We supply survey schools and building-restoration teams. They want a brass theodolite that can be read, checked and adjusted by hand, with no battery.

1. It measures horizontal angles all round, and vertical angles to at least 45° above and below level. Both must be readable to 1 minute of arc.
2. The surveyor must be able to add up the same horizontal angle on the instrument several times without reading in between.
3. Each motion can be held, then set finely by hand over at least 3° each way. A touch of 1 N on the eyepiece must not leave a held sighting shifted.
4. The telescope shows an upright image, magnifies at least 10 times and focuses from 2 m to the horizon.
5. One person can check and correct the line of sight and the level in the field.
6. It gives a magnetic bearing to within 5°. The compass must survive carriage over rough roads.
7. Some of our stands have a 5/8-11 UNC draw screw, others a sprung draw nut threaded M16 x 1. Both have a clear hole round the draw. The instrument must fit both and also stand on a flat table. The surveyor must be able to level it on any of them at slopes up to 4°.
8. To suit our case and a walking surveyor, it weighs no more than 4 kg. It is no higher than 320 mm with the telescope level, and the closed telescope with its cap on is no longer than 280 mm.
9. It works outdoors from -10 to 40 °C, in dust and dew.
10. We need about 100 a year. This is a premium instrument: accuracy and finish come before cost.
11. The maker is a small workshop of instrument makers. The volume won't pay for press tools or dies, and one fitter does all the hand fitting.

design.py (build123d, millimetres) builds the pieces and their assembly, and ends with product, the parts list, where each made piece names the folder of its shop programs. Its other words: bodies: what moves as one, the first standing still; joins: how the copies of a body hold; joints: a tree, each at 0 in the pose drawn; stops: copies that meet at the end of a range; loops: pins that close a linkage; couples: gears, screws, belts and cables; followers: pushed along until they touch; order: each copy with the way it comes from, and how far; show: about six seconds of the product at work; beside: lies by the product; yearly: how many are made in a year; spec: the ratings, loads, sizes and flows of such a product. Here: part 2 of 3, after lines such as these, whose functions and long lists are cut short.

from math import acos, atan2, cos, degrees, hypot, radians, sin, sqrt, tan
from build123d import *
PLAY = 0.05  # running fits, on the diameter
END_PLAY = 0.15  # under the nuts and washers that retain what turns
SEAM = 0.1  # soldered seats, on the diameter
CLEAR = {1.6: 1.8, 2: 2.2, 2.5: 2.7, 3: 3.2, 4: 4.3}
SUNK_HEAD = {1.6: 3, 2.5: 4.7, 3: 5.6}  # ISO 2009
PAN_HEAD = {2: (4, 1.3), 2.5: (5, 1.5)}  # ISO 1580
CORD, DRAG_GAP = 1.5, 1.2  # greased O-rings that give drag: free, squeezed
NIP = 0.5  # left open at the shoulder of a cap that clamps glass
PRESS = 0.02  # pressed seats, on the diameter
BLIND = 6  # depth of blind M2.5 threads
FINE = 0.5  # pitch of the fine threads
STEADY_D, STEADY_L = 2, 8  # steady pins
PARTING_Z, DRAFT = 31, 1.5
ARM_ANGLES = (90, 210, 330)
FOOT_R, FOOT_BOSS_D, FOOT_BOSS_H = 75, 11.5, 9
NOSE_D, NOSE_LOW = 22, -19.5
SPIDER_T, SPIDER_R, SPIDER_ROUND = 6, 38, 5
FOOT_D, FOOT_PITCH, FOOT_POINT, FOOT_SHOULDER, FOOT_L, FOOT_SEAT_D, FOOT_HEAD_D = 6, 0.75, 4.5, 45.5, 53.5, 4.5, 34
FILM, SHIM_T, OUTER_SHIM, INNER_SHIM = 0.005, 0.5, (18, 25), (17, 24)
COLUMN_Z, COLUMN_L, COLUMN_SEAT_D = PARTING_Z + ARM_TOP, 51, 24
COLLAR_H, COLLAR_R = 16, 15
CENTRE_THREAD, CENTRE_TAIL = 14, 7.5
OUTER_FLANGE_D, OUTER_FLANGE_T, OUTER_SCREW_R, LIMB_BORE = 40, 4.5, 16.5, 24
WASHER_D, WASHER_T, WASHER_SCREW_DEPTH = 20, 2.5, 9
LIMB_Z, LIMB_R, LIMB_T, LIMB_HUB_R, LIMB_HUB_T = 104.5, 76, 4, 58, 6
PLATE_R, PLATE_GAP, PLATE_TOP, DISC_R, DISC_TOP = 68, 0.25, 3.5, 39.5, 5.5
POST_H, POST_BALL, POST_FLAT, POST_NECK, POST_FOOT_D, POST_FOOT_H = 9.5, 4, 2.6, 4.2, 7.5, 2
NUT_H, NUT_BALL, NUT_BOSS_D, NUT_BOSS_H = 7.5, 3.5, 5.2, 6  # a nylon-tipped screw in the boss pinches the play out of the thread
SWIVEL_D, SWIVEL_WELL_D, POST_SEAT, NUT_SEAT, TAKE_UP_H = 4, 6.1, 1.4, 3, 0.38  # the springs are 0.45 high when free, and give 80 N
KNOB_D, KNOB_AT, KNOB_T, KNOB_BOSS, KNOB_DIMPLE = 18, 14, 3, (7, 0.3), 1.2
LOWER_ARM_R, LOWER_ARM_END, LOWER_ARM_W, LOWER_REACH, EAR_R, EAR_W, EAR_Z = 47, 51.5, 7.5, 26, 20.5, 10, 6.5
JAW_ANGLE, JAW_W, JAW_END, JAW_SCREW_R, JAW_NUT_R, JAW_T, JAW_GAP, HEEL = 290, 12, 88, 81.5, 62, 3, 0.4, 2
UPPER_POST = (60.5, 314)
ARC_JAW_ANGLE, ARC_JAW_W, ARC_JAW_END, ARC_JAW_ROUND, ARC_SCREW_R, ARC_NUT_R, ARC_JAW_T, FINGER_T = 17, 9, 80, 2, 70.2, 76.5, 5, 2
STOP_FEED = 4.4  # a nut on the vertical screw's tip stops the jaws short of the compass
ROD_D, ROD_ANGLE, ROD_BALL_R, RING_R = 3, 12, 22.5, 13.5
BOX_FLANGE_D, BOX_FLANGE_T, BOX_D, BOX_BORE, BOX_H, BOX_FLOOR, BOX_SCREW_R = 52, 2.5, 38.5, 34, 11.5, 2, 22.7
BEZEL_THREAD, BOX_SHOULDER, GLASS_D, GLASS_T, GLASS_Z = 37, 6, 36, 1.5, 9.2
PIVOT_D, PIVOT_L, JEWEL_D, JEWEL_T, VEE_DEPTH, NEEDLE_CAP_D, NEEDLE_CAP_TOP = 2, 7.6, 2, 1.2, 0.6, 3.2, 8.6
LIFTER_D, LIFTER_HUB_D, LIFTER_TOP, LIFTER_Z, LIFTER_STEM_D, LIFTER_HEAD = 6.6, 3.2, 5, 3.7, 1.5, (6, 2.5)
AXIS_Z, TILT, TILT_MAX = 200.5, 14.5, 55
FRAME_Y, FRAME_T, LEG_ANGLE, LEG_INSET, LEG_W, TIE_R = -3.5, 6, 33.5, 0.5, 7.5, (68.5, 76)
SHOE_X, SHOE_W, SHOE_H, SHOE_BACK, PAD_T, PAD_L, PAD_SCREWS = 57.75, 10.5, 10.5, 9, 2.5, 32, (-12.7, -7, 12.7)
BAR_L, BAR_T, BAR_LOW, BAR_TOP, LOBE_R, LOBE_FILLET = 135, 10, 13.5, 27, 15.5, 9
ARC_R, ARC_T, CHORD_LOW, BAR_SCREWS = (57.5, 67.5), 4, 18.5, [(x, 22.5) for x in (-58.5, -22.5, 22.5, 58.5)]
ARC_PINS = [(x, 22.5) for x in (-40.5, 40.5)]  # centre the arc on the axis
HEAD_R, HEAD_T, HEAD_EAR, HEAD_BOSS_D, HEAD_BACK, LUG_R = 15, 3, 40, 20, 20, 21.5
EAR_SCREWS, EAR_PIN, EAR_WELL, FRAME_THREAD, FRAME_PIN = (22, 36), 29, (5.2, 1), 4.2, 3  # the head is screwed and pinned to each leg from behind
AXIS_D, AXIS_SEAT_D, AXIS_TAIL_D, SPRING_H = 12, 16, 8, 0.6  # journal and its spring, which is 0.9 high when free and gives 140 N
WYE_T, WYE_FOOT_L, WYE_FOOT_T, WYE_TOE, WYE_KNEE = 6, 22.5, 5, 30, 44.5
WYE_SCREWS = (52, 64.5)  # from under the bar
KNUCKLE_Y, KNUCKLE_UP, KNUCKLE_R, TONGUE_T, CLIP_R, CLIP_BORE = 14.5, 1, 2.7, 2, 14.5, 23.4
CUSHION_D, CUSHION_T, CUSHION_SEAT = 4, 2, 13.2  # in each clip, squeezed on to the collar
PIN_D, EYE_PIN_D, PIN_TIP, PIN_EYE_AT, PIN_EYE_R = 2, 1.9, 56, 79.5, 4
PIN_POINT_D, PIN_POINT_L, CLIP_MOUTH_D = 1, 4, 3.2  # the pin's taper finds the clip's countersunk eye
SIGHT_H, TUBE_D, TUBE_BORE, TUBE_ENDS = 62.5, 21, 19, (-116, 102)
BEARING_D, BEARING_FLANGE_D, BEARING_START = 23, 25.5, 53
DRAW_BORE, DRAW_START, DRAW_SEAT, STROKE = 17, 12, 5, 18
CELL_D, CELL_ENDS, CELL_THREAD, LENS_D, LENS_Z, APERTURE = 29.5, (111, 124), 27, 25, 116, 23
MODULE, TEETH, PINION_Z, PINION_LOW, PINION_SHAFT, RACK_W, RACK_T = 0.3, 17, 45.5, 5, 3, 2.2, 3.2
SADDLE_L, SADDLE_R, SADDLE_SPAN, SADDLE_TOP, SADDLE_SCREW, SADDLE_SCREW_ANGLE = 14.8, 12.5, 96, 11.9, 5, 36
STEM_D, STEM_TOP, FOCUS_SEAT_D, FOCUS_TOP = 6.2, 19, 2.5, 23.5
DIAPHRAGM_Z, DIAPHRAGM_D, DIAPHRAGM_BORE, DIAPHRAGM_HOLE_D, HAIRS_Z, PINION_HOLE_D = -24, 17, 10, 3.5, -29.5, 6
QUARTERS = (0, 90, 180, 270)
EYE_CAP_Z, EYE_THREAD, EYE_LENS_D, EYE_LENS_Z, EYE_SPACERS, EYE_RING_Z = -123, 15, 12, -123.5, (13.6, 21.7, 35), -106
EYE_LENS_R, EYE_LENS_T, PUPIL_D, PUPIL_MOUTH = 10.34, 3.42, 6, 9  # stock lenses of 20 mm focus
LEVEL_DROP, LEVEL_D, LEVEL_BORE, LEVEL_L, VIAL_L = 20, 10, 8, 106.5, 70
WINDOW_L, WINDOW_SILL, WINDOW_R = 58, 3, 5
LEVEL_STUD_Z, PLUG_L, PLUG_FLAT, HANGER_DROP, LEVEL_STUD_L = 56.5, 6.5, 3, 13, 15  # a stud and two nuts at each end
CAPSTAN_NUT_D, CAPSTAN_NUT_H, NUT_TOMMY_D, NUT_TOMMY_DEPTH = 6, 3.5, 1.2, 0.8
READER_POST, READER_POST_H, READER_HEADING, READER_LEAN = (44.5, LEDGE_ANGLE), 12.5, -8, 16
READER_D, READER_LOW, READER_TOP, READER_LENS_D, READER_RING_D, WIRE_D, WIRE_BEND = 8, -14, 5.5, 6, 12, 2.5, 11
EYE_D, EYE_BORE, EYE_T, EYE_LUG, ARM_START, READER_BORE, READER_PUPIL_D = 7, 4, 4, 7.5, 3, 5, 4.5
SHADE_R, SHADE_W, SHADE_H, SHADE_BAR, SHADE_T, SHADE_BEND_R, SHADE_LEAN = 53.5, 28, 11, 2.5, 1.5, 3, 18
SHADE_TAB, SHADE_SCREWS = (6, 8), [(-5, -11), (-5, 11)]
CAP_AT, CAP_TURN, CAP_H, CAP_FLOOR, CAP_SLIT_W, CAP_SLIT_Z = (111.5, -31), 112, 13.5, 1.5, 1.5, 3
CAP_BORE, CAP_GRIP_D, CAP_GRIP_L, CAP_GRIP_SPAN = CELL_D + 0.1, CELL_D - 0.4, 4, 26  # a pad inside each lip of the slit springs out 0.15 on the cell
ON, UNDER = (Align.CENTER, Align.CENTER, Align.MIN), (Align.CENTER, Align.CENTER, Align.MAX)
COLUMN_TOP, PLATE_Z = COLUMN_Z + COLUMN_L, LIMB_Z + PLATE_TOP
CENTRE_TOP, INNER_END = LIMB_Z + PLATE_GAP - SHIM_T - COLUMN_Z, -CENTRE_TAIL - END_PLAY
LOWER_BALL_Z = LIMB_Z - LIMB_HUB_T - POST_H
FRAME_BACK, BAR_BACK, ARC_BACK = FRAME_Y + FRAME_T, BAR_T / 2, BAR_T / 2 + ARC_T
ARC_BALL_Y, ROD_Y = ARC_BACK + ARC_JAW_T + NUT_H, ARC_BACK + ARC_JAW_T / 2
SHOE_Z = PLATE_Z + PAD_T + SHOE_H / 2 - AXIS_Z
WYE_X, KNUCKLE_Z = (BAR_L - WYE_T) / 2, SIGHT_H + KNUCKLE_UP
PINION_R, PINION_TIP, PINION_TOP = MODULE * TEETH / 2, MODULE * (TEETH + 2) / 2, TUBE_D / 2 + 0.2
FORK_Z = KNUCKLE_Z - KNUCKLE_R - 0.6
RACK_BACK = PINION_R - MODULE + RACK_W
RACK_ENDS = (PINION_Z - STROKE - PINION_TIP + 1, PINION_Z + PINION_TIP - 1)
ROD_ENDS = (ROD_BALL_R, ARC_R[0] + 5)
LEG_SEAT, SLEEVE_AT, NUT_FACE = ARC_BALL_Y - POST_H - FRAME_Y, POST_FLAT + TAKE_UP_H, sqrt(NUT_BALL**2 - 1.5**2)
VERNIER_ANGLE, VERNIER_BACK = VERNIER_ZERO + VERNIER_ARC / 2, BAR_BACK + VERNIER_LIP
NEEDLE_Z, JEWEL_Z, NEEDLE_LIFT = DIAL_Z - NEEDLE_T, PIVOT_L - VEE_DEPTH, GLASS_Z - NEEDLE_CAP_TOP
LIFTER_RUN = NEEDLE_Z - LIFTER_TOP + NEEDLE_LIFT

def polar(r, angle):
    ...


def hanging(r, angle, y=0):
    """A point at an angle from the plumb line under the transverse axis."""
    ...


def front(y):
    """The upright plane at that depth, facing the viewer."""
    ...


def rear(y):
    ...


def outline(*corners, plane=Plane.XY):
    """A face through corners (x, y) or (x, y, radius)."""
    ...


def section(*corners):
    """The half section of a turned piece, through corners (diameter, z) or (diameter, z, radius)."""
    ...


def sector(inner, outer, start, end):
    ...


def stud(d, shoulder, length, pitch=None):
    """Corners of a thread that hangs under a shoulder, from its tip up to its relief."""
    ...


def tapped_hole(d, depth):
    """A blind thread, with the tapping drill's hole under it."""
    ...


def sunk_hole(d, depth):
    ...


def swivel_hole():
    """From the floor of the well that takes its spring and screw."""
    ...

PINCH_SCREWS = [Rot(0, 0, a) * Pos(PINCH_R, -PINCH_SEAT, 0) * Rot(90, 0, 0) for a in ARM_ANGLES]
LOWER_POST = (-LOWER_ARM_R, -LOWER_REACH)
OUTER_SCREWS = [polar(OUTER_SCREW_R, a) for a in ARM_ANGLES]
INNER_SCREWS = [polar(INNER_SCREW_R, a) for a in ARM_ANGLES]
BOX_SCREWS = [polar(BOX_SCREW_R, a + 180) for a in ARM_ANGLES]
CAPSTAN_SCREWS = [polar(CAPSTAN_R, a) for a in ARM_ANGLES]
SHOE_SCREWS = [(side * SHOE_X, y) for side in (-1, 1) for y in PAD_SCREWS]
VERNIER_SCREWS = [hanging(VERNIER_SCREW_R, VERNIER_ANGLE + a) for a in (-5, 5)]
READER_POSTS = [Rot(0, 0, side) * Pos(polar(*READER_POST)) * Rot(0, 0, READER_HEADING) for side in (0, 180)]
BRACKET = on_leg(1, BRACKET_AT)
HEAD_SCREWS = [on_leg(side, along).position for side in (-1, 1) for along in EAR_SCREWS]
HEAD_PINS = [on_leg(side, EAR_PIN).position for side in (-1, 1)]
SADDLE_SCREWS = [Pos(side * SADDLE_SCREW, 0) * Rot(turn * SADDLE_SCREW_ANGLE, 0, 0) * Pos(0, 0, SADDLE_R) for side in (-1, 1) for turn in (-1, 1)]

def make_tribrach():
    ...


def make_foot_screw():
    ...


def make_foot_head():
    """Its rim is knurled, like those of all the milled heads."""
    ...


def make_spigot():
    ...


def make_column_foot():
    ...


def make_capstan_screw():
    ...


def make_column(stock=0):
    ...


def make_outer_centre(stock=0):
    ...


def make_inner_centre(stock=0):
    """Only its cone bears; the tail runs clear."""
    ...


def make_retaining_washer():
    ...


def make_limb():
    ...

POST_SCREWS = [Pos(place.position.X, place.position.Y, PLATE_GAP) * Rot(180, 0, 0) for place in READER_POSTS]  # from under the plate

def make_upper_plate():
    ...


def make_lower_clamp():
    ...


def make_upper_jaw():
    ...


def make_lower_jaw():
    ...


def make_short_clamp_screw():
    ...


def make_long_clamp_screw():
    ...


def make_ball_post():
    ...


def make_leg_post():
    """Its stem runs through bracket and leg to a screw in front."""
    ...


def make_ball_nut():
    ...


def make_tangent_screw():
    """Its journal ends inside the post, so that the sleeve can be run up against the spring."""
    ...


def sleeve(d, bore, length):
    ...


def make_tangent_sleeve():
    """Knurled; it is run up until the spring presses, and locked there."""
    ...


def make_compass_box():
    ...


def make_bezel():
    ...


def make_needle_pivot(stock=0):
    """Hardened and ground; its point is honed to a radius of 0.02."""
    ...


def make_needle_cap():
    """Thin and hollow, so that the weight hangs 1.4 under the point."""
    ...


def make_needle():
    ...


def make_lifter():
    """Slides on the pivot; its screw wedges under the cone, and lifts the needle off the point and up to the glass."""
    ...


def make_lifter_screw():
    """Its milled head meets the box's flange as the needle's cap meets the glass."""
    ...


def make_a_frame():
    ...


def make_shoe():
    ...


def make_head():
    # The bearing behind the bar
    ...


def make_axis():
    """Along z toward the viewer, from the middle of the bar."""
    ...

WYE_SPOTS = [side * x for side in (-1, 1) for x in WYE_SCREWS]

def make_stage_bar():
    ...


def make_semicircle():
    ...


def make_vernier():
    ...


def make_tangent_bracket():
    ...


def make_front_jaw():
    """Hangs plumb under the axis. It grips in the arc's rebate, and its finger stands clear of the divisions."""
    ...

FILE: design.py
def make_back_jaw():
    # Behind the arc
    half, top = ARC_JAW_W / 2, -ARC_R[0] - 1
    with BuildPart() as jaw:
        extrude(outline((half, top), (-half - 4, top), (-half - 4, top - 8), (-half, top - 12, 4), (-half, -ARC_JAW_END, ARC_JAW_ROUND), (half, -ARC_JAW_END, ARC_JAW_ROUND),
                        plane=front(ROD_Y)), amount=ARC_JAW_T / 2, both=True)
        with Locations(front(ARC_BACK + ARC_JAW_T - NUT_SEAT)):
            with Locations((0, -ARC_SCREW_R)):
                Hole(CLEAR[3] / 2)
            with Locations((0, -ARC_NUT_R)):
                swivel_hole()
        with Locations(Pos(0, ROD_Y) * Rot(0, ARC_JAW_ANGLE - ROD_ANGLE, 0) * Pos(0, 0, -ROD_ENDS[1])):
            Cylinder((ROD_D + SEAM) / 2, 10, align=ON, mode=Mode.SUBTRACT)
    return jaw.part


def make_hanger_ring():
    # Behind the bar
    with BuildPart() as ring:
        Cylinder(RING_R, ARC_JAW_T)
        Hole(HEAD_BOSS_D / 2 + PLAY)
        with Locations(Rot(90, 0, 0)):
            Cylinder((ROD_D + SEAM) / 2, RING_R, align=ON, mode=Mode.SUBTRACT)
    return ring.part

def make_hanger_ball():
    neck = ROD_BALL_R - RING_R
    with BuildPart() as ball:
        revolve(section((0, 0), (4, 0), (4, neck), (ROD_D, neck), (ROD_D, neck + 3), (0, neck + 3)))
        Sphere(3.2)
        Cylinder((ROD_D + SEAM) / 2, 4, align=UNDER, mode=Mode.SUBTRACT)
    return ball.part


def make_hanger_rod():
    with BuildPart() as rod:
        Cylinder(ROD_D / 2, ROD_ENDS[1] - ROD_ENDS[0], align=ON)
    return rod.part


def make_wye():
    """The right-hand wye, from the middle of its upright at the height of the transverse axis."""
    inner, outer, apex = KNUCKLE_Y - KNUCKLE_R, KNUCKLE_Y + KNUCKLE_R, SIGHT_H - BEARING_D / sqrt(2)
    half = [(BAR_T / 2, BAR_TOP), (BAR_T / 2, WYE_KNEE, 4), (outer, WYE_KNEE + 14), (outer, KNUCKLE_Z), (inner, KNUCKLE_Z), (inner, apex + inner, 4)]
    toe = WYE_T / 2 - WYE_FOOT_L
    with BuildPart() as wye:
        with BuildSketch(Plane.YZ):
            add(outline(*half, (0, apex, 4), *[(-y, *rest) for y, *rest in reversed(half)]))
            with Locations((-KNUCKLE_Y, KNUCKLE_Z), (KNUCKLE_Y, KNUCKLE_Z)):
                Circle(KNUCKLE_R)
                Circle(PIN_D / 2, mode=Mode.SUBTRACT)
        extrude(amount=WYE_T / 2, both=True)
        extrude(outline((toe, BAR_TOP), (0, BAR_TOP), (0, BAR_TOP + WYE_FOOT_T), (toe + 4 * tan(radians(WYE_TOE)), BAR_TOP + WYE_FOOT_T), (toe, BAR_TOP + WYE_FOOT_T - 4), plane=Plane.XZ),
                amount=BAR_T / 2, both=True)
        with Locations((0, 0, FORK_Z)):
            Box(TONGUE_T, 3 * outer, 10, align=ON, mode=Mode.SUBTRACT)
        with Locations((WYE_SCREWS[0] - WYE_X, 0, BAR_TOP + WYE_FOOT_T)):
            Hole(2.5 / 2, WYE_FOOT_T)
        with Locations(Pos(WYE_SCREWS[1] - WYE_X, 0, BAR_TOP) * Rot(180, 0, 0)):
            tapped_hole(2.5, BLIND)
    return wye.part


CLIP_HOLES = [(side * KNUCKLE_Y, KNUCKLE_UP + (CLEAR[PIN_D] - d) / 2) for side, d in ((-1, EYE_PIN_D), (1, PIN_D))]  # the cushion lifts them against their pins


def make_clip():
    """About the line of sight, which is z; y is up."""
    knuckles = [(side * KNUCKLE_Y, KNUCKLE_UP) for side in (-1, 1)]
    faces = [Rot(turn, 0, 0) * Pos(0, 0, (TONGUE_T - 0.1) / 2) for turn in (0, 180)]
    leaves = degrees(atan2(KNUCKLE_UP, KNUCKLE_Y) + acos((CLIP_BORE / 2 + KNUCKLE_R) / hypot(KNUCKLE_UP, KNUCKLE_Y)))  # the bore runs out to the knuckles
    a, b = Vector(polar(CLIP_BORE / 2, leaves)), Vector(knuckles[1]) - polar(KNUCKLE_R, leaves)
    with BuildPart() as clip:
        with BuildSketch() as plan:
            add(sector(CLIP_BORE / 2, CLIP_R, 5, 175))
            Polygon((-b.X, b.Y), b, knuckles[1], a, (-a.X, a.Y), knuckles[0], align=None)
            Polygon(b, a, (-a.X, a.Y), (-b.X, b.Y), align=None, mode=Mode.SUBTRACT)
            with Locations(*knuckles):
                Circle(KNUCKLE_R)
            fillet([v for v in plan.vertices() if abs(hypot(v.X, v.Y) - CLIP_R) < 0.01 and v.Y > 2], 3.2)  # round inside corners
        extrude(amount=WYE_T / 2, both=True)
        with Locations(*CLIP_HOLES):
            Hole(CLEAR[PIN_D] / 2)
        with Locations(*knuckles):
            with Locations(*faces):
                Cylinder(KNUCKLE_R + 0.8, WYE_T, align=ON, mode=Mode.SUBTRACT)
        with Locations(CLIP_HOLES[0]), Locations(*faces):
            CounterSinkHole(CLEAR[PIN_D] / 2, CLIP_MOUTH_D / 2, TONGUE_T, 90)
        with Locations(rear(0)):
            Cylinder(CUSHION_D / 2 + 0.1, CUSHION_SEAT, align=ON, mode=Mode.SUBTRACT)
    return clip.part


PIN_BEND_R = 3
PIN_BEND = degrees(acos(PIN_BEND_R / (PIN_BEND_R + PIN_EYE_R)))
PIN_SHANK = PIN_EYE_AT - PIN_TIP - (PIN_BEND_R + PIN_EYE_R) * sin(radians(PIN_BEND))
PIN_RUNS = (PIN_SHANK, (PIN_BEND_R, PIN_BEND), (PIN_EYE_R, -180), (PIN_EYE_R, -115))


def bent_wire(d, *runs):
    """Wire from the origin along x in the XZ plane: straights by their length, bends as (radius, angle)."""
    with BuildPart() as wire:
        with BuildLine(Plane.XZ) as path:
            edge = Line((0, 0), (runs[0], 0))
            for run in runs[1:]:
                edge = JernArc(edge @ 1, edge % 1, *run) if isinstance(run, tuple) else Line(edge @ 1, edge @ 1 + (edge % 1) * run)
        with BuildSketch(Plane.YZ):
            Circle(d / 2)
        sweep(path=path.line)
    return wire.part


def make_eye_pin():
    """The cushion lifts the clip against it, and so keeps it in."""
    with BuildPart() as pin:
        add(bent_wire(EYE_PIN_D, *PIN_RUNS))
        revolve(outline((0, PIN_POINT_D / 2), (2 * PIN_POINT_L, EYE_PIN_D - PIN_POINT_D / 2), (0, EYE_PIN_D)), Axis.X, mode=Mode.SUBTRACT)
    return pin.part


# ---- Telescope

def across(z, angle=0):
    """A place whose own z points out from the line of sight, at an angle from the top."""
    return Rot(0, 0, angle) * Pos(0, 0, z) * Rot(0, 90, 0)


def make_body_tube():
    with BuildPart() as tube:
        with Locations((0, 0, TUBE_ENDS[0])):
            add(sleeve(TUBE_D, TUBE_BORE, TUBE_ENDS[1] - TUBE_ENDS[0]))
        with Locations(*[across(DIAPHRAGM_Z, a) for a in QUARTERS]):
            Cylinder(DIAPHRAGM_HOLE_D / 2, TUBE_D, align=ON, mode=Mode.SUBTRACT)
        with Locations(across(PINION_Z)):
            Cylinder(PINION_HOLE_D / 2, TUBE_D, align=ON, mode=Mode.SUBTRACT)
            with Locations(*SADDLE_SCREWS):
                Hole(1.6 / 2, TUBE_D / 2)
    return tube.part


def make_bearing_collar():
    a, b = WYE_X - WYE_T / 2 - 0.3, WYE_X + WYE_T / 2 + 0.3
    with BuildPart() as collar:
        revolve(section((TUBE_D + SEAM, BEARING_START), (BEARING_D, BEARING_START), (BEARING_D, a - 1.4), (BEARING_FLANGE_D, a - 1.4), (BEARING_FLANGE_D, a), (BEARING_D, a),
                        (BEARING_D, b), (BEARING_FLANGE_D, b), (BEARING_FLANGE_D, b + 1.4), (TUBE_D + SEAM, b + 1.4)))
    return collar.part


def draw_slot():
    """Its ends stop the pinion."""
    side, low, high = -PINION_TIP - 0.05, RACK_ENDS[0] - 1, RACK_ENDS[1] + 1
    return outline((side, low, 1.1), (RACK_BACK, low, 1.1), (RACK_BACK, high, 1.1), (side, high, 1.1))

RELIEF_D, RELIEF_ENDS = 4, (PINION_Z - SADDLE_SCREW - STROKE, PINION_Z + SADDLE_SCREW)  # flutes that pass under the bracket's screws
RELIEFS = [polar(TUBE_BORE / 2 - 0.4 + RELIEF_D / 2, side * SADDLE_SCREW_ANGLE) for side in (-1, 1)]


def make_draw_tube():
    with BuildPart() as tube:
        with Locations((0, 0, DRAW_START)):
            add(sleeve(TUBE_BORE - PLAY, DRAW_BORE, TUBE_ENDS[1] + DRAW_SEAT - DRAW_START))
        extrude(Plane.YZ * draw_slot(), amount=TUBE_D, dir=(1, 0, 0), mode=Mode.SUBTRACT)
        with Locations(*RELIEFS):
            with Locations((0, 0, RELIEF_ENDS[0])):
                Cylinder(RELIEF_D / 2, RELIEF_ENDS[1] - RELIEF_ENDS[0], align=ON, mode=Mode.SUBTRACT)
            with Locations(*[(0, 0, z) for z in RELIEF_ENDS]):
                Sphere(RELIEF_D / 2, mode=Mode.SUBTRACT)
    return tube.part

RACK_GAPS = [PINION_Z - k * MODULE * radians(180) for k in range(-1, 21)]


def make_rack():
    flank = tan(radians(20))
    half = MODULE * radians(45) + 0.02
    with BuildPart() as rack:
        with BuildSketch(Plane.YZ):
            with Locations((PINION_R - MODULE, RACK_ENDS[0])):
                Rectangle(RACK_W, RACK_ENDS[1] - RACK_ENDS[0], align=Align.MIN)
            with Locations(*[(PINION_R, z) for z in RACK_GAPS]):
                Polygon(*[(y, side * (half - y * flank)) for y, side in ((-2 * MODULE, -1), (1.25 * MODULE, -1), (1.25 * MODULE, 1), (-2 * MODULE, 1))], align=None, mode=Mode.SUBTRACT)
        extrude(amount=RACK_T)
    return rack.part


def pinion_blank():
    top, seat = PINION_TOP, STEM_TOP + DRAG_GAP
    with BuildPart() as pinion:
        revolve(section((0, PINION_LOW), (2 * PINION_TIP, PINION_LOW), (2 * PINION_TIP, top), (PINION_SHAFT - PLAY, top), (PINION_SHAFT - PLAY, seat), (FOCUS_SEAT_D + PRESS, seat),
                        (FOCUS_SEAT_D + PRESS, FOCUS_TOP - 0.4), (FOCUS_SEAT_D - 0.3, FOCUS_TOP), (0, FOCUS_TOP)))  # the seat is knurled
    return pinion.part


def make_pinion():
    base, root = PINION_R * cos(radians(20)), PINION_R - 1.25 * MODULE
    involute = lambda r: degrees(tan(acos(base / r)) - acos(base / r))
    gap = lambda r: 90 / TEETH + 0.2 + involute(r) - involute(PINION_R)
    radii = (base, PINION_R, PINION_TIP + 0.05)
    with BuildSketch() as space:
        with BuildLine():
            a, b = (ThreePointArc(*[polar(r, side * gap(r)) for r in radii]) for side in (-1, 1))
            Polyline(a @ 0, polar(root, -gap(base)), polar(root, gap(base)), b @ 0)
            Line(a @ 1, b @ 1)
        make_face()
    with BuildPart() as pinion:
        add(pinion_blank())
        with BuildSketch():
            with PolarLocations(0, TEETH, 90 + 180 / TEETH):
                add(space.sketch)
        extrude(amount=STEM_TOP, mode=Mode.SUBTRACT)
    return pinion.part


def make_pinion_bracket():
    """Its four screws stand radially, where a screwdriver passes the knob."""
    with BuildPart() as bracket:
        with BuildSketch(Plane.YZ):
            add(sector(TUBE_D / 2, SADDLE_R, 90 - SADDLE_SPAN / 2, 90 + SADDLE_SPAN / 2))
            with Locations((0, SADDLE_TOP)):
                Rectangle(TUBE_D, 1, align=(Align.CENTER, Align.MIN), mode=Mode.SUBTRACT)
        extrude(amount=SADDLE_L / 2, both=True)
        with Locations((0, 0, SADDLE_TOP)):
            Cylinder(STEM_D / 2, STEM_TOP - SADDLE_TOP, align=ON)
        Cylinder(PINION_HOLE_D / 2, PINION_TOP, align=ON, mode=Mode.SUBTRACT)
        Hole(PINION_SHAFT / 2)
        with Locations(*SADDLE_SCREWS):
            sunk_hole(1.6, 3)
    return bracket.part


def make_focus_knob():
    low = STEM_TOP + DRAG_GAP
    with BuildPart() as knob:
        revolve(section((FOCUS_SEAT_D, low), (STEM_D, low), (STEM_D, FOCUS_TOP - 2.2), (KNOB_D, FOCUS_TOP - 2.2, 0.7), (KNOB_D, FOCUS_TOP, 0.7), (FOCUS_SEAT_D, FOCUS_TOP)))
    return knob.part


def make_objective_mount():
    a, b = TUBE_ENDS[1], CELL_ENDS[0]
    with BuildPart() as mount:
        revolve(section((TUBE_BORE, a), (22.5, a, 0.4), (22.5, a + 1.4), (21.5, a + 1.4), (21.5, b - 3.5, 3), (CELL_D - 1, b - 0.8), (CELL_D - 1, b), (CELL_THREAD - 0.7, b),
                        (CELL_THREAD - 0.7, b + 1), (CELL_THREAD, b + 1), (CELL_THREAD, b + 3), (LENS_D, b + 4), (LENS_D, LENS_Z), (APERTURE, LENS_Z), (APERTURE, b),
                        (DRAW_BORE + 1, a + DRAW_SEAT + 1), (DRAW_BORE + 1, a + DRAW_SEAT), (TUBE_BORE, a + DRAW_SEAT)))
    return mount.part


def sag(radius, r):
    return radius - (1 if radius > 0 else -1) * sqrt(radius**2 - r**2)


ACHROMAT_RADII, ACHROMAT_T = (-222.58, -68.43, 86.9), (2.2, 3.3)  # flint's back, cemented faces, crown's front
FLINT_Z = sag(ACHROMAT_RADII[0], APERTURE / 2)
CELL_LIP = round(LENS_Z + FLINT_Z + sum(ACHROMAT_T) - sag(ACHROMAT_RADII[2], APERTURE / 2), 2)


def make_objective_cell():
    a, b = CELL_ENDS
    with BuildPart() as cell:
        revolve(section((CELL_THREAD, a + NIP), (CELL_D + 1, a + NIP), (CELL_D + 1, a + 1.5), (CELL_D, a + 1.5), (CELL_D, b, 0.4), (26.5, b), (26.5, CELL_LIP + 1), (APERTURE, CELL_LIP + 1),
                        (APERTURE, CELL_LIP), (LENS_D + 0.1, CELL_LIP), (LENS_D + 0.1, a + 4.5), (CELL_THREAD - FINE, a + 4.5), (CELL_THREAD - FINE, a + 3.5), (CELL_THREAD, a + 3.5)))
    return cell.part


CAP_BEAD = [(CAP_BORE, CAP_H), (CAP_GRIP_D, CAP_H - 1), (CAP_GRIP_D, CAP_H - CAP_GRIP_L + 1), (CAP_BORE, CAP_H - CAP_GRIP_L)]


def cap_blank(span):
    """With so many degrees of the bead in its mouth."""
    with BuildPart() as cap:
        revolve(section((0, 0), (33.5, 0, 0.6), (33.5, CAP_FLOOR, 0.6), (CELL_D + 1.5, CAP_FLOOR), (CELL_D + 1.5, CAP_H), (CAP_BORE, CAP_H), (CAP_BORE, CAP_FLOOR), (0, CAP_FLOOR)))
        revolve(Rot(0, 0, -span / 2) * section(*CAP_BEAD, (CAP_BORE + 0.5, CAP_H - 1)), Axis.Z, span)
    return cap.part


def make_objective_cap():
    with BuildPart() as cap:
        add(cap_blank(CAP_GRIP_SPAN))
        with Locations((CELL_D / 2, 0, CAP_SLIT_Z)):
            Box(4, CAP_SLIT_W, CAP_H, align=ON, mode=Mode.SUBTRACT)
    return cap.part


def diaphragm_blank():
    with BuildPart() as ring:
        revolve(section((12.1, HAIRS_Z), (DIAPHRAGM_D, HAIRS_Z), (DIAPHRAGM_D, DIAPHRAGM_Z + 3.5), (DIAPHRAGM_BORE, DIAPHRAGM_Z + 3.5),
                        (DIAPHRAGM_BORE, HAIRS_Z + 1), (12.1, HAIRS_Z + 1)))
    return ring.part


def make_diaphragm():
    with BuildPart() as ring:
        add(diaphragm_blank())
        with Locations(across(DIAPHRAGM_Z), across(DIAPHRAGM_Z, 90)):
            Hole(2.5 / 2)
    return ring.part


def eye_lenses():
    """Place of each lens (a Ramsden pair, then an erecting pair) and the start of each spacer, from the eye."""
    rim = EYE_LENS_T - sag(EYE_LENS_R, EYE_LENS_D / 2 - 1)
    field = EYE_LENS_Z + 2 * rim + EYE_SPACERS[0]
    second = field + EYE_SPACERS[1]
    first = second + 2 * rim + EYE_SPACERS[2]
    return [Pos(0, 0, z) * Rot(turn, 0, 0) for z, turn in ((EYE_LENS_Z, 0), (field, 180), (second, 0), (first, 180))], (EYE_LENS_Z + rim, field, second + rim)


EYE_LENSES, SPACER_Z = eye_lenses()
EYE_SEAT = round(EYE_LENSES[-1].position.Z, 2)


def make_eyepiece_tube():
    a, b, slide = EYE_CAP_Z, TUBE_ENDS[0], TUBE_BORE - PLAY
    with BuildPart() as tube:
        revolve(section((EYE_THREAD, a + NIP), (22, a + NIP), (22, b - 1.4), (23, b - 1.4), (23, b, 0.4), (slide, b), (slide, EYE_RING_Z - 1), (16.4, EYE_RING_Z - 1), (16.4, EYE_RING_Z + 1),
                        (slide, EYE_RING_Z + 1), (slide, b + 32), (14.5, b + 35), (14.5, EYE_SEAT + 1.5), (EYE_LENS_D - 2, EYE_SEAT + 1.5), (EYE_LENS_D - 2, EYE_SEAT),
                        (EYE_LENS_D + 0.1, EYE_SEAT), (EYE_LENS_D + 0.1, a + 6), (EYE_THREAD - FINE, a + 6), (EYE_THREAD - FINE, a + 5), (EYE_THREAD, a + 5)))
    return tube.part


def make_eye_cap():
    a = EYE_CAP_Z
    with BuildPart() as cap:
        revolve(section((PUPIL_MOUTH, a - 2.5), (26, a - 2.5, 1), (26, a, 0.6), (EYE_THREAD - 0.7, a), (EYE_THREAD - 0.7, a + 1), (EYE_THREAD, a + 1), (EYE_THREAD, a + 3.65), (EYE_THREAD - 0.7, a + 4),
                        (EYE_LENS_D + 0.1, a + 4), (EYE_LENS_D + 0.1, EYE_LENS_Z), (PUPIL_D, EYE_LENS_Z), (PUPIL_D, a - 1)))
    return cap.part


def make_short_spacer():
    return sleeve(EYE_LENS_D, EYE_LENS_D - 2, EYE_SPACERS[0])


def make_middle_spacer():
    return sleeve(EYE_LENS_D, EYE_LENS_D - 2, EYE_SPACERS[1])


def make_long_spacer():
    return sleeve(EYE_LENS_D, EYE_LENS_D - 2, EYE_SPACERS[2])


def make_level_tube():
    with BuildPart() as tube:
        Cylinder(LEVEL_D / 2, LEVEL_L)
        Hole(LEVEL_BORE / 2)
        with BuildSketch(Plane.XZ):
            with Locations((WINDOW_SILL + WINDOW_R, 0)):
                SlotOverall(WINDOW_L, 2 * WINDOW_R, rotation=90)
        extrude(amount=LEVEL_D, both=True, mode=Mode.SUBTRACT)
    return tube.part


def plug_blank():
    a = LEVEL_L / 2
    with BuildPart() as plug:
        revolve(section((0, a - 5), (LEVEL_BORE - SEAM, a - 5), (LEVEL_BORE - SEAM, a), (LEVEL_D, a), (LEVEL_D, a + PLUG_L, 0.8), (0, a + PLUG_L)))
    return plug.part


def make_level_plug():
    with BuildPart() as plug:
        add(plug_blank())
        with Locations((PLUG_FLAT + 1, 0, LEVEL_L / 2), (-PLUG_FLAT - 1, 0, LEVEL_L / 2)):
            Box(2, LEVEL_D, PLUG_L, align=ON, mode=Mode.SUBTRACT)
        with Locations(across(LEVEL_STUD_Z)):
            Hole(CLEAR[2.5] / 2)
    return plug.part


def hanger_blank():
    """Under the line of sight, which is x."""
    with BuildPart() as hanger:
        revolve(section((0, -HANGER_DROP - LEVEL_STUD_L), *stud(2.5, -HANGER_DROP, LEVEL_STUD_L), (PLUG_L, -HANGER_DROP), (PLUG_L, -10.8), (0, -10.8)))
    return hanger.part


def make_level_hanger():
    with BuildPart() as hanger:
        add(hanger_blank())
        Cylinder(BEARING_D / 2, 20, rotation=(0, 90, 0), mode=Mode.SUBTRACT)
    return hanger.part


def make_capstan_nut():
    with BuildPart() as nut:
        add(sleeve(CAPSTAN_NUT_D, 2.5, CAPSTAN_NUT_H))
        with PolarLocations(CAPSTAN_NUT_D / 2, 4), Locations(Pos(0, 0, CAPSTAN_NUT_H / 2) * Rot(0, 90, 0)):
            Hole(NUT_TOMMY_D / 2, NUT_TOMMY_DEPTH)
    return nut.part


# ---- Magnifiers

def make_reader_post():
    shoulder, top = READER_POST_H - DRAG_GAP, READER_POST_H + EYE_T
    with BuildPart() as post:
        revolve(section((0, 0), (7, 0), (7, 0.8), (4.5, 0.8, 1), (4.5, shoulder - 1, 0.5), (6.5, shoulder - 1), (6.5, shoulder), (EYE_BORE - PLAY, shoulder), (EYE_BORE - PLAY, top), (0, top)))
        with Locations(Rot(180, 0, 0), (0, 0, top)):
            tapped_hole(2.5, BLIND)
    return post.part


def make_reader_eye():
    with BuildPart() as eye:
        with BuildSketch() as plan:
            Circle(EYE_D / 2)
            Rectangle(EYE_LUG, EYE_T, align=(Align.MIN, Align.CENTER))
            fillet([v for v in plan.vertices() if 1 < v.X < EYE_D / 2], 2.2)  # round inside corners
        extrude(amount=EYE_T)
        Hole(EYE_BORE / 2)
        with Locations(Pos(ARM_START, 0, EYE_T / 2) * Rot(0, 90, 0)):
            Cylinder((WIRE_D + SEAM) / 2, EYE_LUG, align=ON, mode=Mode.SUBTRACT)
    return eye.part


ARM_RISE = 29
ARM_RUNS = (4.5, (WIRE_BEND, ARM_RISE), 1, (WIRE_BEND, -ARM_RISE - READER_LEAN), 3)


def make_reader_arm():
    return bent_wire(WIRE_D, *ARM_RUNS)


def arm_end():
    """Where the ring sits on the arm, from the arm's start."""
    a, b = radians(ARM_RISE), radians(READER_LEAN)
    last = ARM_RUNS[4] + READER_RING_D / 2 - 1.5
    x = ARM_RUNS[0] + WIRE_BEND * (2 * sin(a) + sin(b)) + ARM_RUNS[2] * cos(a) + last * cos(b)
    z = WIRE_BEND * (1 - 2 * cos(a) + cos(b)) + ARM_RUNS[2] * sin(a) - last * sin(b)
    return Pos(x, 0, z) * Rot(0, READER_LEAN, 0)


def ring_blank():
    with BuildPart() as ring:
        revolve(section((READER_D + SEAM, -6), (10, -6), (10, -2), (READER_RING_D, -2, 0.7), (READER_RING_D, 2, 0.7), (READER_D + SEAM, 2)))
    return ring.part


def make_reader_ring():
    with BuildPart() as ring:
        add(ring_blank())
        with Locations(Rot(0, -90, 0)):
            Cylinder((WIRE_D + SEAM) / 2, READER_RING_D, align=ON, mode=Mode.SUBTRACT)
    return ring.part


def make_reader_tube():
    with BuildPart() as tube:
        revolve(section((READER_BORE, READER_LOW), (READER_D, READER_LOW), (READER_D, READER_TOP), (READER_LENS_D + 0.1, READER_TOP), (READER_LENS_D + 0.1, READER_TOP - 1), (READER_BORE, READER_TOP - 1)))
    return tube.part


def make_reader_cup():
    a, lip = READER_TOP, READER_TOP + 1
    with BuildPart() as cup:
        revolve(section((READER_D, a - 3), (10, a - 3), (10, a + 0.2, 1), (15, a + 2), (15, a + 3, 0.4), (12, a + 3), (READER_PUPIL_D, lip + 0.5), (READER_PUPIL_D, lip),
                        (READER_D - FINE, lip), (READER_D - FINE, a + 0.25), (READER_D, a + 0.25)))
    return cup.part


def reflector_foot():
    """The part that lies on the plate: the lower bar and its two tabs."""
    inward = (Align.MAX, Align.CENTER)
    with BuildSketch() as foot:
        Rectangle(SHADE_TAB[1], SHADE_W, align=inward)
        Rectangle(1, SHADE_W - 2 * SHADE_BAR, align=inward, mode=Mode.SUBTRACT)
        with Locations((-1 - SHADE_BAR, 0)):
            Rectangle(SHADE_TAB[1], SHADE_W - 2 * SHADE_TAB[0], align=inward, mode=Mode.SUBTRACT)
        with Locations(*SHADE_SCREWS):
            Circle(CLEAR[2] / 2, mode=Mode.SUBTRACT)
    return foot.sketch


def reflector_flap():
    """The part beyond the bend, laid flat."""
    with BuildSketch() as flap:
        Rectangle(SHADE_H, SHADE_W, align=(Align.MIN, Align.CENTER))
        Rectangle(SHADE_H - SHADE_BAR, SHADE_W - 2 * SHADE_BAR, align=(Align.MIN, Align.CENTER), mode=Mode.SUBTRACT)
    return flap.sketch


def make_reflector_frame():
    # Leans outward, along x, and takes a slip of paper; in one bent piece
    bend, centre = 90 - SHADE_LEAN, SHADE_BEND_R + SHADE_T
    with BuildPart() as frame:
        extrude(reflector_foot(), amount=SHADE_T)
        revolve(frame.faces().group_by(Axis.X)[-1], Axis((0, 0, centre), (0, -1, 0)), bend)
        with BuildSketch(Plane(Pos(0, 0, centre) * Rot(0, -bend, 0) * Pos(0, 0, -centre))):
            add(reflector_flap())
        extrude(amount=SHADE_T)
    return frame.part


# ---- Bought parts

def slotted_screw(d, length, sunk):
    with BuildPart() as screw:
        if sunk:
            head = SUNK_HEAD[d]
            revolve(section((0, -length), (d - 0.5, -length), (d, 0.25 - length), (d, (d - head) / 2), (head, 0), (0, 0)))
        else:
            head, high = PAN_HEAD[d]
            revolve(section((0, -length), (d - 0.5, -length), (d, 0.25 - length), (d, 0), (head, 0), (head, high, 0.6), (0, high)))
        with Locations((0, 0, 0 if sunk else high)):
            Box(2 * head, d / 4, d / 2, mode=Mode.SUBTRACT)
    return screw.part


def lens(d, low, r_low, high, r_high):
    """Between two faces at these heights on the axis; a radius above 0 is centred below, and 0 is flat."""
    with BuildPart() as glass:
        with BuildSketch(Plane.XZ):
            with BuildLine():
                a, b = (TangentArc((0, z), (d / 2, z - sag(r, d / 2)), tangent=(1, 0)) if r else Line((0, z), (d / 2, z)) for z, r in ((low, r_low), (high, r_high)))
                Line(a @ 0, b @ 0)
                Line(a @ 1, b @ 1)
            make_face()
        revolve(axis=Axis.Z)
    return glass.part


def hex_nut(d, flats, high):
    with BuildPart() as nut:
        with BuildSketch():
            RegularPolygon(flats / 2, 6, major_radius=False)
            Circle(d / 2, mode=Mode.SUBTRACT)
        extrude(amount=high)
    return nut.part


def make_steady_pin():
    with BuildPart() as pin:
        Cylinder(STEADY_D / 2, STEADY_L, align=ON)
        chamfer(pin.edges().filter_by(GeomType.CIRCLE), 0.2)
    return pin.part


def make_set_screw():
    with BuildPart() as screw:
        revolve(section((0, 1.55), (1.5, 1.55), (1.5, 0.75), (2.4, 0.75), (3, 1.05), (3, 3.7), (2.4, 4), (0, 4)))
        with BuildSketch(Plane.XY.offset(4)):
            RegularPolygon(1.5 / 2, 6, major_radius=False)
        extrude(amount=-1.2, mode=Mode.SUBTRACT)
    return screw.part


def make_jewel():
    with BuildPart() as jewel:
        revolve(section((0, VEE_DEPTH), (2 * VEE_DEPTH, 0), (JEWEL_D, 0), (JEWEL_D, JEWEL_T), (0, JEWEL_T)))
    return jewel.part


def o_ring(bore):
    return Torus((bore + CORD) / 2, CORD / 2)


def make_hinge_pin():
    with BuildPart() as pin:
        Cylinder(PIN_D / 2, WYE_T)
        chamfer(pin.edges().filter_by(GeomType.CIRCLE), 0.2)
        Hole(PIN_D / 2 - 0.4)
        Box(PIN_D, 0.24, WYE_T, align=(Align.MIN, Align.CENTER, Align.CENTER), mode=Mode.SUBTRACT)
    return pin.part


def disc_spring(outer, inner, thick, high):
    """As fitted."""
    with BuildPart() as disc:
        revolve(section((outer, 0), (outer, thick), (inner, high), (inner, high - thick)))
    return disc.part


SCREWS = {"Bar screw": (3, 14, True), "Flange screw": (3, 10, True), "Wye screw": (2.5, 18, True), "Shoe screw": (2.5, 10, True), "Plate screw": (2.5, 5, True),
          "Bracket screw": (1.6, 3, True), "Pinch screw": (2.5, 8, False), "Pan screw": (2.5, 5, False), "Post screw": (2.5, 8, True), "Small screw": (2, 3, False),
          "Frame screw": (2, 4, False), "Head screw": (2.5, 8, False), "Vernier screw": (2.5, 6, False), "Swivel screw": (2.5, 5, False)}

# ---- Places

BASE, COLUMN, LIMB, PLATE, COMPASS = (Pos(0, 0, z) for z in (PARTING_Z, COLUMN_Z, LIMB_Z, PLATE_Z, LIMB_Z + DISC_TOP))
COLLAR = Pos(0, 0, COLUMN_TOP - COLLAR_H - 0.1)
JAWS, STANDARD, FLIP, FACING = LIMB * Rot(0, 0, JAW_ANGLE), Pos(0, 0, AXIS_Z), Rot(180, 0, 0), Rot(90, 0, 0)
ARC_JAWS, HANGER = STANDARD * Rot(0, -ARC_JAW_ANGLE, 0), STANDARD * Pos(0, ROD_Y) * Rot(0, -ROD_ANGLE, 0)
CRADLE = STANDARD * Rot(0, -TILT, 0)

WYES = [CRADLE * Rot(0, 0, turn) * Pos(WYE_X, 0) for turn in (0, 180)]
SIGHT = CRADLE * Plane((0, 0, SIGHT_H), x_dir=(0, 0, 1), z_dir=(1, 0, 0)).location
LEVEL, PINION, ENDS = SIGHT * Pos(-LEVEL_DROP, 0), SIGHT * across(PINION_Z), (Rot(0, 0, 0), FLIP)
FEET = [Pos(polar(FOOT_R, a)) for a in ARM_ANGLES]
READER_EYES = [PLATE * post * Pos(0, 0, READER_POST_H) for post in READER_POSTS]
READER_ARMS = [eye * Pos(ARM_START, 0, EYE_T / 2) for eye in READER_EYES]

READERS = [arm * arm_end() for arm in READER_ARMS]
LOCKS = {"lower": COLLAR * Pos(EAR_R, 0, EAR_Z) * rear(EAR_W / 2).location, "upper": JAWS * Pos(JAW_SCREW_R, 0, -LIMB_T - JAW_T) * FLIP,
         "vertical": ARC_JAWS * Pos(0, 0, -ARC_SCREW_R) * rear(ARC_BACK + ARC_JAW_T).location}


def tangent_set(post, nut, post_up, nut_up):
    """Places of ball post and ball nut, with x along the screw toward its head."""
    way = (Vector(post) - Vector(nut)).normalized()
    return Plane(post, way, post_up).location, Plane(nut, way, nut_up).location


TANGENTS = {"lower": tangent_set((*LOWER_POST, LOWER_BALL_Z), (-LOWER_ARM_R, 0, LOWER_BALL_Z), (0, 0, -1), (0, 0, 1)),
            "upper": tangent_set((*polar(*UPPER_POST), PLATE_Z + POST_H), (*polar(JAW_NUT_R, JAW_ANGLE), PLATE_Z + POST_H), (0, 0, 1), (0, 0, 1)),
            "vertical": tangent_set(BRACKET.position + (0, ARC_BALL_Y, AXIS_Z), hanging(ARC_NUT_R, ARC_JAW_ANGLE, ARC_BALL_Y) + (0, 0, AXIS_Z), (0, 1, 0), (0, 1, 0))}
POSTS, NUTS = zip(*TANGENTS.values())
SWIVELS = [place * Pos(0, 0, -POST_H - seat) * FLIP for place, seat in zip(POSTS, (POST_SEAT, POST_SEAT, LEG_SEAT))] + [place * Pos(0, 0, -NUT_H - NUT_SEAT) * FLIP for place in NUTS]
SPANS = {name: (post.position - nut.position).length for name, (post, nut) in TANGENTS.items()}
TO_TIP, LIFTER_SCREW = Rot(0, -90, 0), COMPASS * Pos(0, 0, LIFTER_Z) * rear(BOX_FLANGE_D / 2 + LIFTER_RUN).location

if __name__ == "__main__":
    screw = {name: slotted_screw(*size) for name, size in SCREWS.items()}
    foot_screw, foot_head, capstan_screw, washer, shoe = make_foot_screw(), make_foot_head(), make_capstan_screw(), make_retaining_washer(), make_shoe()
    short_post, ball_nut, tangent_screw, tangent_sleeve, long_clamp = make_ball_post(), make_ball_nut(), make_tangent_screw(), make_tangent_sleeve(), make_long_clamp_screw()
    wye, clip, eye_pin, collar, plug, hanger, capstan_nut = make_wye(), make_clip(), make_eye_pin(), make_bearing_collar(), make_level_plug(), make_level_hanger(), make_capstan_nut()
    post, eye, arm, ring, tube, cup, frame = make_reader_post(), make_reader_eye(), make_reader_arm(), make_reader_ring(), make_reader_tube(), make_reader_cup(), make_reflector_frame()
    eye_lens, reader_lens = lens(EYE_LENS_D, 0, 0, EYE_LENS_T, EYE_LENS_R), lens(READER_LENS_D, 0, 0, 2 + sag(13, 2.25), 13)
    take_up, set_screw, set_tip = disc_spring(6, 3.2, 0.3, TAKE_UP_H), make_set_screw(), Cylinder(1.5 / 2, 1.55, align=ON)
    steady_pin, hinge_pin, pivot_ring, cement = make_steady_pin(), make_hinge_pin(), o_ring(EYE_BORE), FLINT_Z + ACHROMAT_T[0]
    cushion = Cone(CUSHION_D / 2 - 0.3, CUSHION_D / 2, CUSHION_T, align=UNDER)
    assembly = Compound(children=[
        BASE * make_tribrach(),  # Tribrach-1
        *[place * foot_screw for place in FEET],  # Foot screw
        *[place * Pos(0, 0, FOOT_SHOULDER) * foot_head for place in FEET],  # Foot head
        *[BASE * place * screw["Pinch screw"] for place in PINCH_SCREWS],  # Pinch screw
        BASE * Pos(0, 0, NOSE_LOW) * make_spigot(),  # Spigot-1
        COLUMN * make_column_foot(),  # Column foot-1
        *[COLUMN * Pos(*spot, SPIDER_T) * capstan_screw for spot in CAPSTAN_SCREWS],  # Capstan screw
        COLUMN * make_column(),  # Column-1
        COLLAR * make_lower_clamp(),  # Lower clamp-1
        COLUMN * make_outer_centre(),  # Outer centre-1
        COLUMN * Pos(0, 0, -END_PLAY) * FLIP * hex_nut(CENTRE_THREAD, 21, 7),  # Centre nut-1
        COLUMN * Pos(0, 0, COLUMN_L) * sleeve(OUTER_SHIM[1], OUTER_SHIM[0], SHIM_T),  # Outer shim-1
        COLUMN * Pos(0, 0, CENTRE_TOP) * sleeve(INNER_SHIM[1], INNER_SHIM[0], SHIM_T),  # Inner shim-1
        LIMB * make_limb(),  # Limb-1
        *[LIMB * Pos(*spot, -LIMB_HUB_T - OUTER_FLANGE_T) * FLIP * screw["Flange screw"] for spot in OUTER_SCREWS],  # Flange screw
        COLUMN * make_inner_centre(),  # Inner centre-1
        COLUMN * Pos(0, 0, INNER_END) * FLIP * washer,  # Retaining washer-1
        COLUMN * Pos(0, 0, INNER_END - WASHER_T) * FLIP * screw["Flange screw"],  # Flange screw-4
        LIMB * make_upper_plate(),  # Upper plate-1
        *[COMPASS * Pos(spot) * screw["Plate screw"] for spot in INNER_SCREWS],  # Plate screw
        JAWS * make_upper_jaw(),  # Upper jaw-1
        JAWS * Pos(0, 0, -LIMB_T) * make_lower_jaw(),  # Lower jaw-1
        LOCKS["upper"] * make_short_clamp_screw(),  # Short clamp screw-1
        *[LOCKS[name] * long_clamp for name in ("lower", "vertical")],  # Long clamp screw
        *[place * short_post for place in POSTS[:2]],  # Ball post
        POSTS[2] * make_leg_post(),  # Leg post-1
        *[place * ball_nut for place in NUTS],  # Ball nut
        *[place * Pos(0, 0, 3 / 2) * set_screw for place in NUTS],  # Set screw
        *[place * Pos(0, 0, 3 / 2) * set_tip for place in NUTS],  # Set screw tip
        *[place * take_up for place in SWIVELS],  # Swivel spring
        *[place * Pos(0, 0, TAKE_UP_H) * screw["Swivel screw"] for place in SWIVELS],  # Swivel screw
        *[place * Rot(0, 90, 0) * tangent_screw for place in POSTS],  # Tangent screw
        *[place * TO_TIP * Pos(0, 0, POST_FLAT) * take_up for place in POSTS],  # Thrust spring
        *[place * TO_TIP * Pos(0, 0, SLEEVE_AT) * tangent_sleeve for place in POSTS],  # Tangent sleeve
        NUTS[2] * TO_TIP * Pos(0, 0, NUT_FACE + STOP_FEED) * hex_nut(3, 5.5, 1.5),  # Stop nut-1
        COMPASS * make_compass_box(),  # Compass box-1
        *[COMPASS * Pos(*spot, BOX_FLANGE_T) * screw["Plate screw"] for spot in BOX_SCREWS],  # Plate screw
        COMPASS * make_needle_pivot(),  # Needle pivot-1
        COMPASS * make_lifter(),  # Lifter-1
        LIFTER_SCREW * make_lifter_screw(),  # Lifter screw-1
        COMPASS * make_needle_cap(),  # Needle cap-1
        COMPASS * Pos(0, 0, JEWEL_Z) * make_jewel(),  # Jewel-1
        COMPASS * Pos(0, 0, NEEDLE_Z) * make_needle(),  # Needle-1
        COMPASS * Pos(0, 0, GLASS_Z) * Cylinder(GLASS_D / 2, GLASS_T, align=ON),  # Compass glass-1
        COMPASS * make_bezel(),  # Bezel-1
        *[PLATE * Pos(side * SHOE_X, 0) * shoe for side in (-1, 1)],  # Shoe
        *[PLATE * Pos(*spot, PAD_T) * screw["Plate screw"] for spot in SHOE_SCREWS],  # Plate screw
        STANDARD * make_a_frame(),  # A-frame-1
        *[STANDARD * Pos(side * SHOE_X, FRAME_Y, SHOE_Z) * FACING * screw["Shoe screw"] for side in (-1, 1)],  # Shoe screw
        STANDARD * make_head(),  # Head-1
        *[STANDARD * Pos(spot) * rear(BAR_BACK + HEAD_T - EAR_WELL[1]).location * screw["Head screw"] for spot in HEAD_SCREWS],  # Head screw
        *[STANDARD * Pos(spot) * rear(FRAME_BACK - FRAME_PIN).location * steady_pin for spot in HEAD_PINS],  # Steady pin
        STANDARD * Pos(0, BAR_BACK, -LUG_R) * FACING * screw["Small screw"],  # Small screw-1
        STANDARD * make_vernier(),  # Vernier-1
        *[STANDARD * Pos(spot) * rear(VERNIER_BACK).location * screw["Vernier screw"] for spot in VERNIER_SCREWS],  # Vernier screw
        STANDARD * BRACKET * make_tangent_bracket(),  # Tangent bracket-1
        CRADLE * make_stage_bar(),  # Stage bar-1
        CRADLE * FACING * make_axis(),  # Axis-1
        CRADLE * rear(HEAD_BACK).location * disc_spring(16, 8.2, 0.4, SPRING_H),  # Disc spring-1
        CRADLE * rear(HEAD_BACK + SPRING_H).location * washer,  # Retaining washer-2
        CRADLE * rear(HEAD_BACK + SPRING_H + WASHER_T).location * screw["Flange screw"],  # Flange screw-5
        CRADLE * make_semicircle(),  # Semicircle-1
        *[CRADLE * Pos(x, ARC_BACK, z) * FACING * steady_pin for x, z in ARC_PINS],  # Steady pin
        *[CRADLE * Pos(x, -BAR_T / 2, z) * FACING * screw["Bar screw"] for x, z in BAR_SCREWS],  # Bar screw
        ARC_JAWS * make_front_jaw(),  # Front jaw-1
        ARC_JAWS * make_back_jaw(),  # Back jaw-1
        HANGER * FACING * make_hanger_ring(),  # Hanger ring-1
        HANGER * Pos(0, 0, -ROD_BALL_R) * make_hanger_ball(),  # Hanger ball-1
        HANGER * Pos(0, 0, -ROD_ENDS[1]) * make_hanger_rod(),  # Hanger rod-1
        *[place * wye for place in WYES],  # Wye
        *[CRADLE * Pos(x, 0, BAR_LOW) * FLIP * screw["Wye screw"] for x in WYE_SPOTS],  # Wye screw
        *[SIGHT * Pos(0, 0, side * WYE_X) * Rot(0, 0, -90) * clip for side in (1, -1)],  # Clip
        *[SIGHT * across(side * WYE_X) * Pos(0, 0, CUSHION_SEAT) * cushion for side in (1, -1)],  # Cushion
        *[SIGHT * Pos(KNUCKLE_UP, -KNUCKLE_Y, side * WYE_X) * hinge_pin for side in (1, -1)],  # Hinge pin
        *[CRADLE * Pos(0, -KNUCKLE_Y, KNUCKLE_Z) * Rot(0, turn, 0) * Pos(PIN_TIP, 0) * eye_pin for turn in (0, 180)],  # Eye pin
        SIGHT * make_body_tube(),  # Body tube-1
        *[SIGHT * end * collar for end in ENDS],  # Bearing collar
        SIGHT * make_draw_tube(),  # Draw tube-1
        SIGHT * Pos(PINION_LOW + 0.1, 0) * make_rack(),  # Rack-1
        SIGHT * make_objective_mount(),  # Objective mount-1
        SIGHT * Pos(0, 0, LENS_Z) * lens(LENS_D, FLINT_Z, ACHROMAT_RADII[0], cement, ACHROMAT_RADII[1]),  # Flint lens-1
        SIGHT * Pos(0, 0, LENS_Z) * lens(LENS_D, cement, ACHROMAT_RADII[1], cement + ACHROMAT_T[1], ACHROMAT_RADII[2]),  # Crown lens-1
        SIGHT * make_objective_cell(),  # Objective cell-1
        PINION * make_pinion(),  # Pinion-1
        PINION * make_pinion_bracket(),  # Pinion bracket-1
        PINION * Pos(0, 0, STEM_TOP + DRAG_GAP / 2) * o_ring(PINION_SHAFT),  # Drag ring-1
        PINION * make_focus_knob(),  # Focus knob-1
        *[PINION * place * screw["Bracket screw"] for place in SADDLE_SCREWS],  # Bracket screw
        SIGHT * make_diaphragm(),  # Diaphragm-1
        SIGHT * Pos(0, 0, HAIRS_Z) * Cylinder(6, 1, align=ON),  # Graticule-1
        *[SIGHT * across(DIAPHRAGM_Z, a) * Pos(0, 0, TUBE_D / 2) * screw["Pan screw"] for a in QUARTERS],  # Pan screw
        SIGHT * make_eyepiece_tube(),  # Eyepiece tube-1
        SIGHT * Pos(0, 0, EYE_RING_Z) * o_ring(16),  # Friction ring-1
        *[SIGHT * place * eye_lens for place in EYE_LENSES],  # Eyepiece lens
        SIGHT * Pos(0, 0, SPACER_Z[0]) * make_short_spacer(),  # Short spacer-1

        SIGHT * Pos(0, 0, SPACER_Z[1]) * make_middle_spacer(),  # Middle spacer-1
        SIGHT * Pos(0, 0, SPACER_Z[2]) * make_long_spacer(),  # Long spacer-1
        SIGHT * make_eye_cap(),  # Eye cap-1
        LEVEL * make_level_tube(),  # Level tube-1
        LEVEL * Cylinder(LEVEL_BORE / 2 - 0.1, VIAL_L),  # Vial-1
        *[LEVEL * end * plug for end in ENDS],  # Level plug

        *[SIGHT * across(side * LEVEL_STUD_Z) * hanger for side in (1, -1)],  # Level hanger
        *[LEVEL * across(side * LEVEL_STUD_Z, a) * Pos(0, 0, PLUG_FLAT) * capstan_nut for a in (0, 180) for side in (1, -1)],  # Capstan nut
        *[PLATE * place * post for place in READER_POSTS],  # Reader post
        *[LIMB * place * screw["Post screw"] for place in POST_SCREWS],  # Post screw
        *[place * eye for place in READER_EYES],  # Reader eye
        *[place * Pos(0, 0, -DRAG_GAP / 2) * pivot_ring for place in READER_EYES],  # Pivot ring
        *[place * Pos(0, 0, EYE_T) * screw["Pan screw"] for place in READER_EYES],  # Pan screw
        *[place * arm for place in READER_ARMS],  # Reader arm
        *[place * ring for place in READERS],  # Reader ring
